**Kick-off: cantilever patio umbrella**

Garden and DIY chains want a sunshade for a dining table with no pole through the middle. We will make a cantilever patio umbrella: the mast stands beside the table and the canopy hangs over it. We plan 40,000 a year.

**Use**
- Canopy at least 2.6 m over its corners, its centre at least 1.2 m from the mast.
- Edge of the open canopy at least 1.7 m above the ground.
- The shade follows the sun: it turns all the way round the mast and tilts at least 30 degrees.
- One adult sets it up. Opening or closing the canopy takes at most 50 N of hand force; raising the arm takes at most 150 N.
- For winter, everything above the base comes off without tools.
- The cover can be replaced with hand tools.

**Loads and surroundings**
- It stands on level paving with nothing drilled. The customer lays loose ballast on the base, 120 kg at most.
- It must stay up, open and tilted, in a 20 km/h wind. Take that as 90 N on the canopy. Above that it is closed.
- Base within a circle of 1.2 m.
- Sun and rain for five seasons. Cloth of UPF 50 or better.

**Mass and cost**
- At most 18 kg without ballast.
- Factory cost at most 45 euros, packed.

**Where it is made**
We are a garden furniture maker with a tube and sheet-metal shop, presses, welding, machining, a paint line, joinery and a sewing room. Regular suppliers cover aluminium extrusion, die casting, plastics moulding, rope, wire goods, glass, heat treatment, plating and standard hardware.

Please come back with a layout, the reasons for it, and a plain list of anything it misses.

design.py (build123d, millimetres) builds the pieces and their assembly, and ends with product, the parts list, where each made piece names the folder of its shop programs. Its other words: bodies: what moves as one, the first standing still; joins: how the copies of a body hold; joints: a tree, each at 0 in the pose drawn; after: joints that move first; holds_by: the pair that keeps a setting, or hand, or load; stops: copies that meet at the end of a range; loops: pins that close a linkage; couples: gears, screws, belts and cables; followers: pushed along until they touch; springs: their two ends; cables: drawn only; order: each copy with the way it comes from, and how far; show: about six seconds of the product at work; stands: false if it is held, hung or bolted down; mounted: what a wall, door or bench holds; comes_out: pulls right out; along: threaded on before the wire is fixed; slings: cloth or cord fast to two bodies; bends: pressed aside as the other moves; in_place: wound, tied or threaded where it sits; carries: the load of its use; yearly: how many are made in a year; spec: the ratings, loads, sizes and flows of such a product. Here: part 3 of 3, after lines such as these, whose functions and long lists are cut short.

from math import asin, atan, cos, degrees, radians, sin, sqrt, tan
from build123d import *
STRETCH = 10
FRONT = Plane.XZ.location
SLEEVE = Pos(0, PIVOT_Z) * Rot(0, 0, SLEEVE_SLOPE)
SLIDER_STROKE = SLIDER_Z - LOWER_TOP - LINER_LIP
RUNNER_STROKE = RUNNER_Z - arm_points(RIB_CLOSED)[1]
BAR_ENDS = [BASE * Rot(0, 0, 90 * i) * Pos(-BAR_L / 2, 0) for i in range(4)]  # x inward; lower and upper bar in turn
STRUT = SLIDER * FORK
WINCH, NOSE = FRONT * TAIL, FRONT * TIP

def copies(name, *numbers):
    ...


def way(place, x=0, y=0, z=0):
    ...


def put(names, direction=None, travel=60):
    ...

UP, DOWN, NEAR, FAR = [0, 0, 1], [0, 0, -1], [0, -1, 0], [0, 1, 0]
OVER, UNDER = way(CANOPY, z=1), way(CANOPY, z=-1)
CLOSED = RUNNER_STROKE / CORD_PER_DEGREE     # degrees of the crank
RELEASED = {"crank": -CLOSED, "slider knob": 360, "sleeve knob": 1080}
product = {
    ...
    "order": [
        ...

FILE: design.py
        {"group": "boom", "steps": [
            put("Boom-1"), {"put": ["Stop collar-1"], "along": "Boom-1"}, put("Boom rivet-1", NEAR), {"put": ["Sleeve-1"], "along": "Boom-1"},
            put("Sleeve nut-1", way(FRONT * SLEEVE, 1), 30), put("@knob 3", FAR),
            {"group": "tip", "steps": [put("Tip socket back-1"), put("Cord roller-1", NEAR), put("Tip socket-1", NEAR), put("Neck screw-2", NEAR)]},
            {"group": "case", "steps": [put("Case back-1"), put("Spool-1", NEAR), put("Case front-1", NEAR), put("Neck screw-1", NEAR)]},
            put("@tip", way(NOSE, 1), 80), put("@case", way(WINCH, -1), 80), put(copies("Spigot bolt", 1, 2), NEAR), put(copies("Spigot nut", 1, 2), FAR),
            put("Strut-1", way(STRUT, -1)), put("Strut nut-2", FAR), put("Strut bolt-2", NEAR),
            {"group": "crank", "steps": [put("Crank-1"), put("Crank grip-1", FAR), put("Grip rivet-1", FAR), put("Shaft-1", FAR, 90)]},
            put("@crank", FAR, 90),
            *[put(name, NEAR) for name in ("Brake washer-1", "Brake lining-1", "Ratchet-1", "Brake lining-2", "Brake washer-2",
                                           *copies("Disc spring", 1, 2, 3), "Thrust washer-1", "Washer-2", "Locknut-3", "Pawl pin-1", "Pawl spring-1",
                                           "Winch cover-1")],
            put(copies("Case screw", 1, 2, 3), FAR), put("Winch cap-1", NEAR)]},

        {"group": "mast", "steps": [
            put("Upper mast-1"), put("Stop ring-1", UP, 400), put("Ring rivet-1", NEAR), put("Mast head-1", UP, 100), put("Head rivet-1", NEAR),
            put("@boom", NEAR, 100), put("Pivot bush-1", NEAR),
            put("Pivot washer-1", NEAR), put("Pivot washer-2", FAR), put("Sleeve bolt-1", NEAR), put("Locknut-1", FAR),
            put("Slider back-1", FAR), put("Pinch nut-1", FAR), put("Handle grip-1", NEAR), put("Slider front-1", NEAR),
            put([*copies("Slider bolt", 1, 2), *copies("Strut bolt", 1, 3)], NEAR), put([*copies("Slider nut", 1, 2), *copies("Strut nut", 1, 3)], FAR),
            put("Washer-1", NEAR), put("@knob 2", NEAR), put("@canopy", UNDER, 120), put("Spacer-1", NEAR),
            put("Pivot washer-3", NEAR), put("Pivot washer-4", FAR), put("Hanger bolt-1", NEAR, 80), put("Locknut-2", FAR),
            put(copies("Pivot cover", 1, 3), NEAR), put(copies("Pivot cover", 2, 4), FAR)]},
        put("@bridge"), put("Lower bar-1", UP), *[put(f"End cap-{i}", way(BAR_ENDS[i - 1], -1)) for i in (1, 3)],
        put("@upper bar", UP), put("@foot", UP),
        put(copies("Spring washer", 1, 2, 3, 4), UP), put(copies("Base bolt", 1, 2, 3, 4), UP),
        put("@mast", UP, 300), put("@knob 1", [-1, 0, 0]),
    ],
    "show": [
        {"move": {**RELEASED, "strut": 0}, "seconds": 2},
        {"move": {"slider": -SLIDER_STROKE, "strut": 0, "hanger": -48}, "seconds": 1.2},
        {"move": {"slider": 0, "strut": 0, "hanger": 0}, "seconds": 1.2},
        {"move": {"crank": 0, "ratchet": CLOSED, "slider knob": 0, "sleeve knob": 0}, "seconds": 2},
    ],
    "spec": {"size": [3200, None, 2420], "grams": 17000,
             "work": [{"drive": "crank", "by": "hand", "out": "runner", "travel": RUNNER_STROKE + STRETCH, "newtons": 200}]},
    "carries": [{"on": ["Crown-1"], "newtons": 90}],  # a wind of 20 km/h on the open canopy
    # Nothing is bolted down: 120 kg of ballast, sold apart, must always lie on the cross bars
    "stands": False,
    "mounted": ["Lower bar-1", "Upper bar-1"],
}
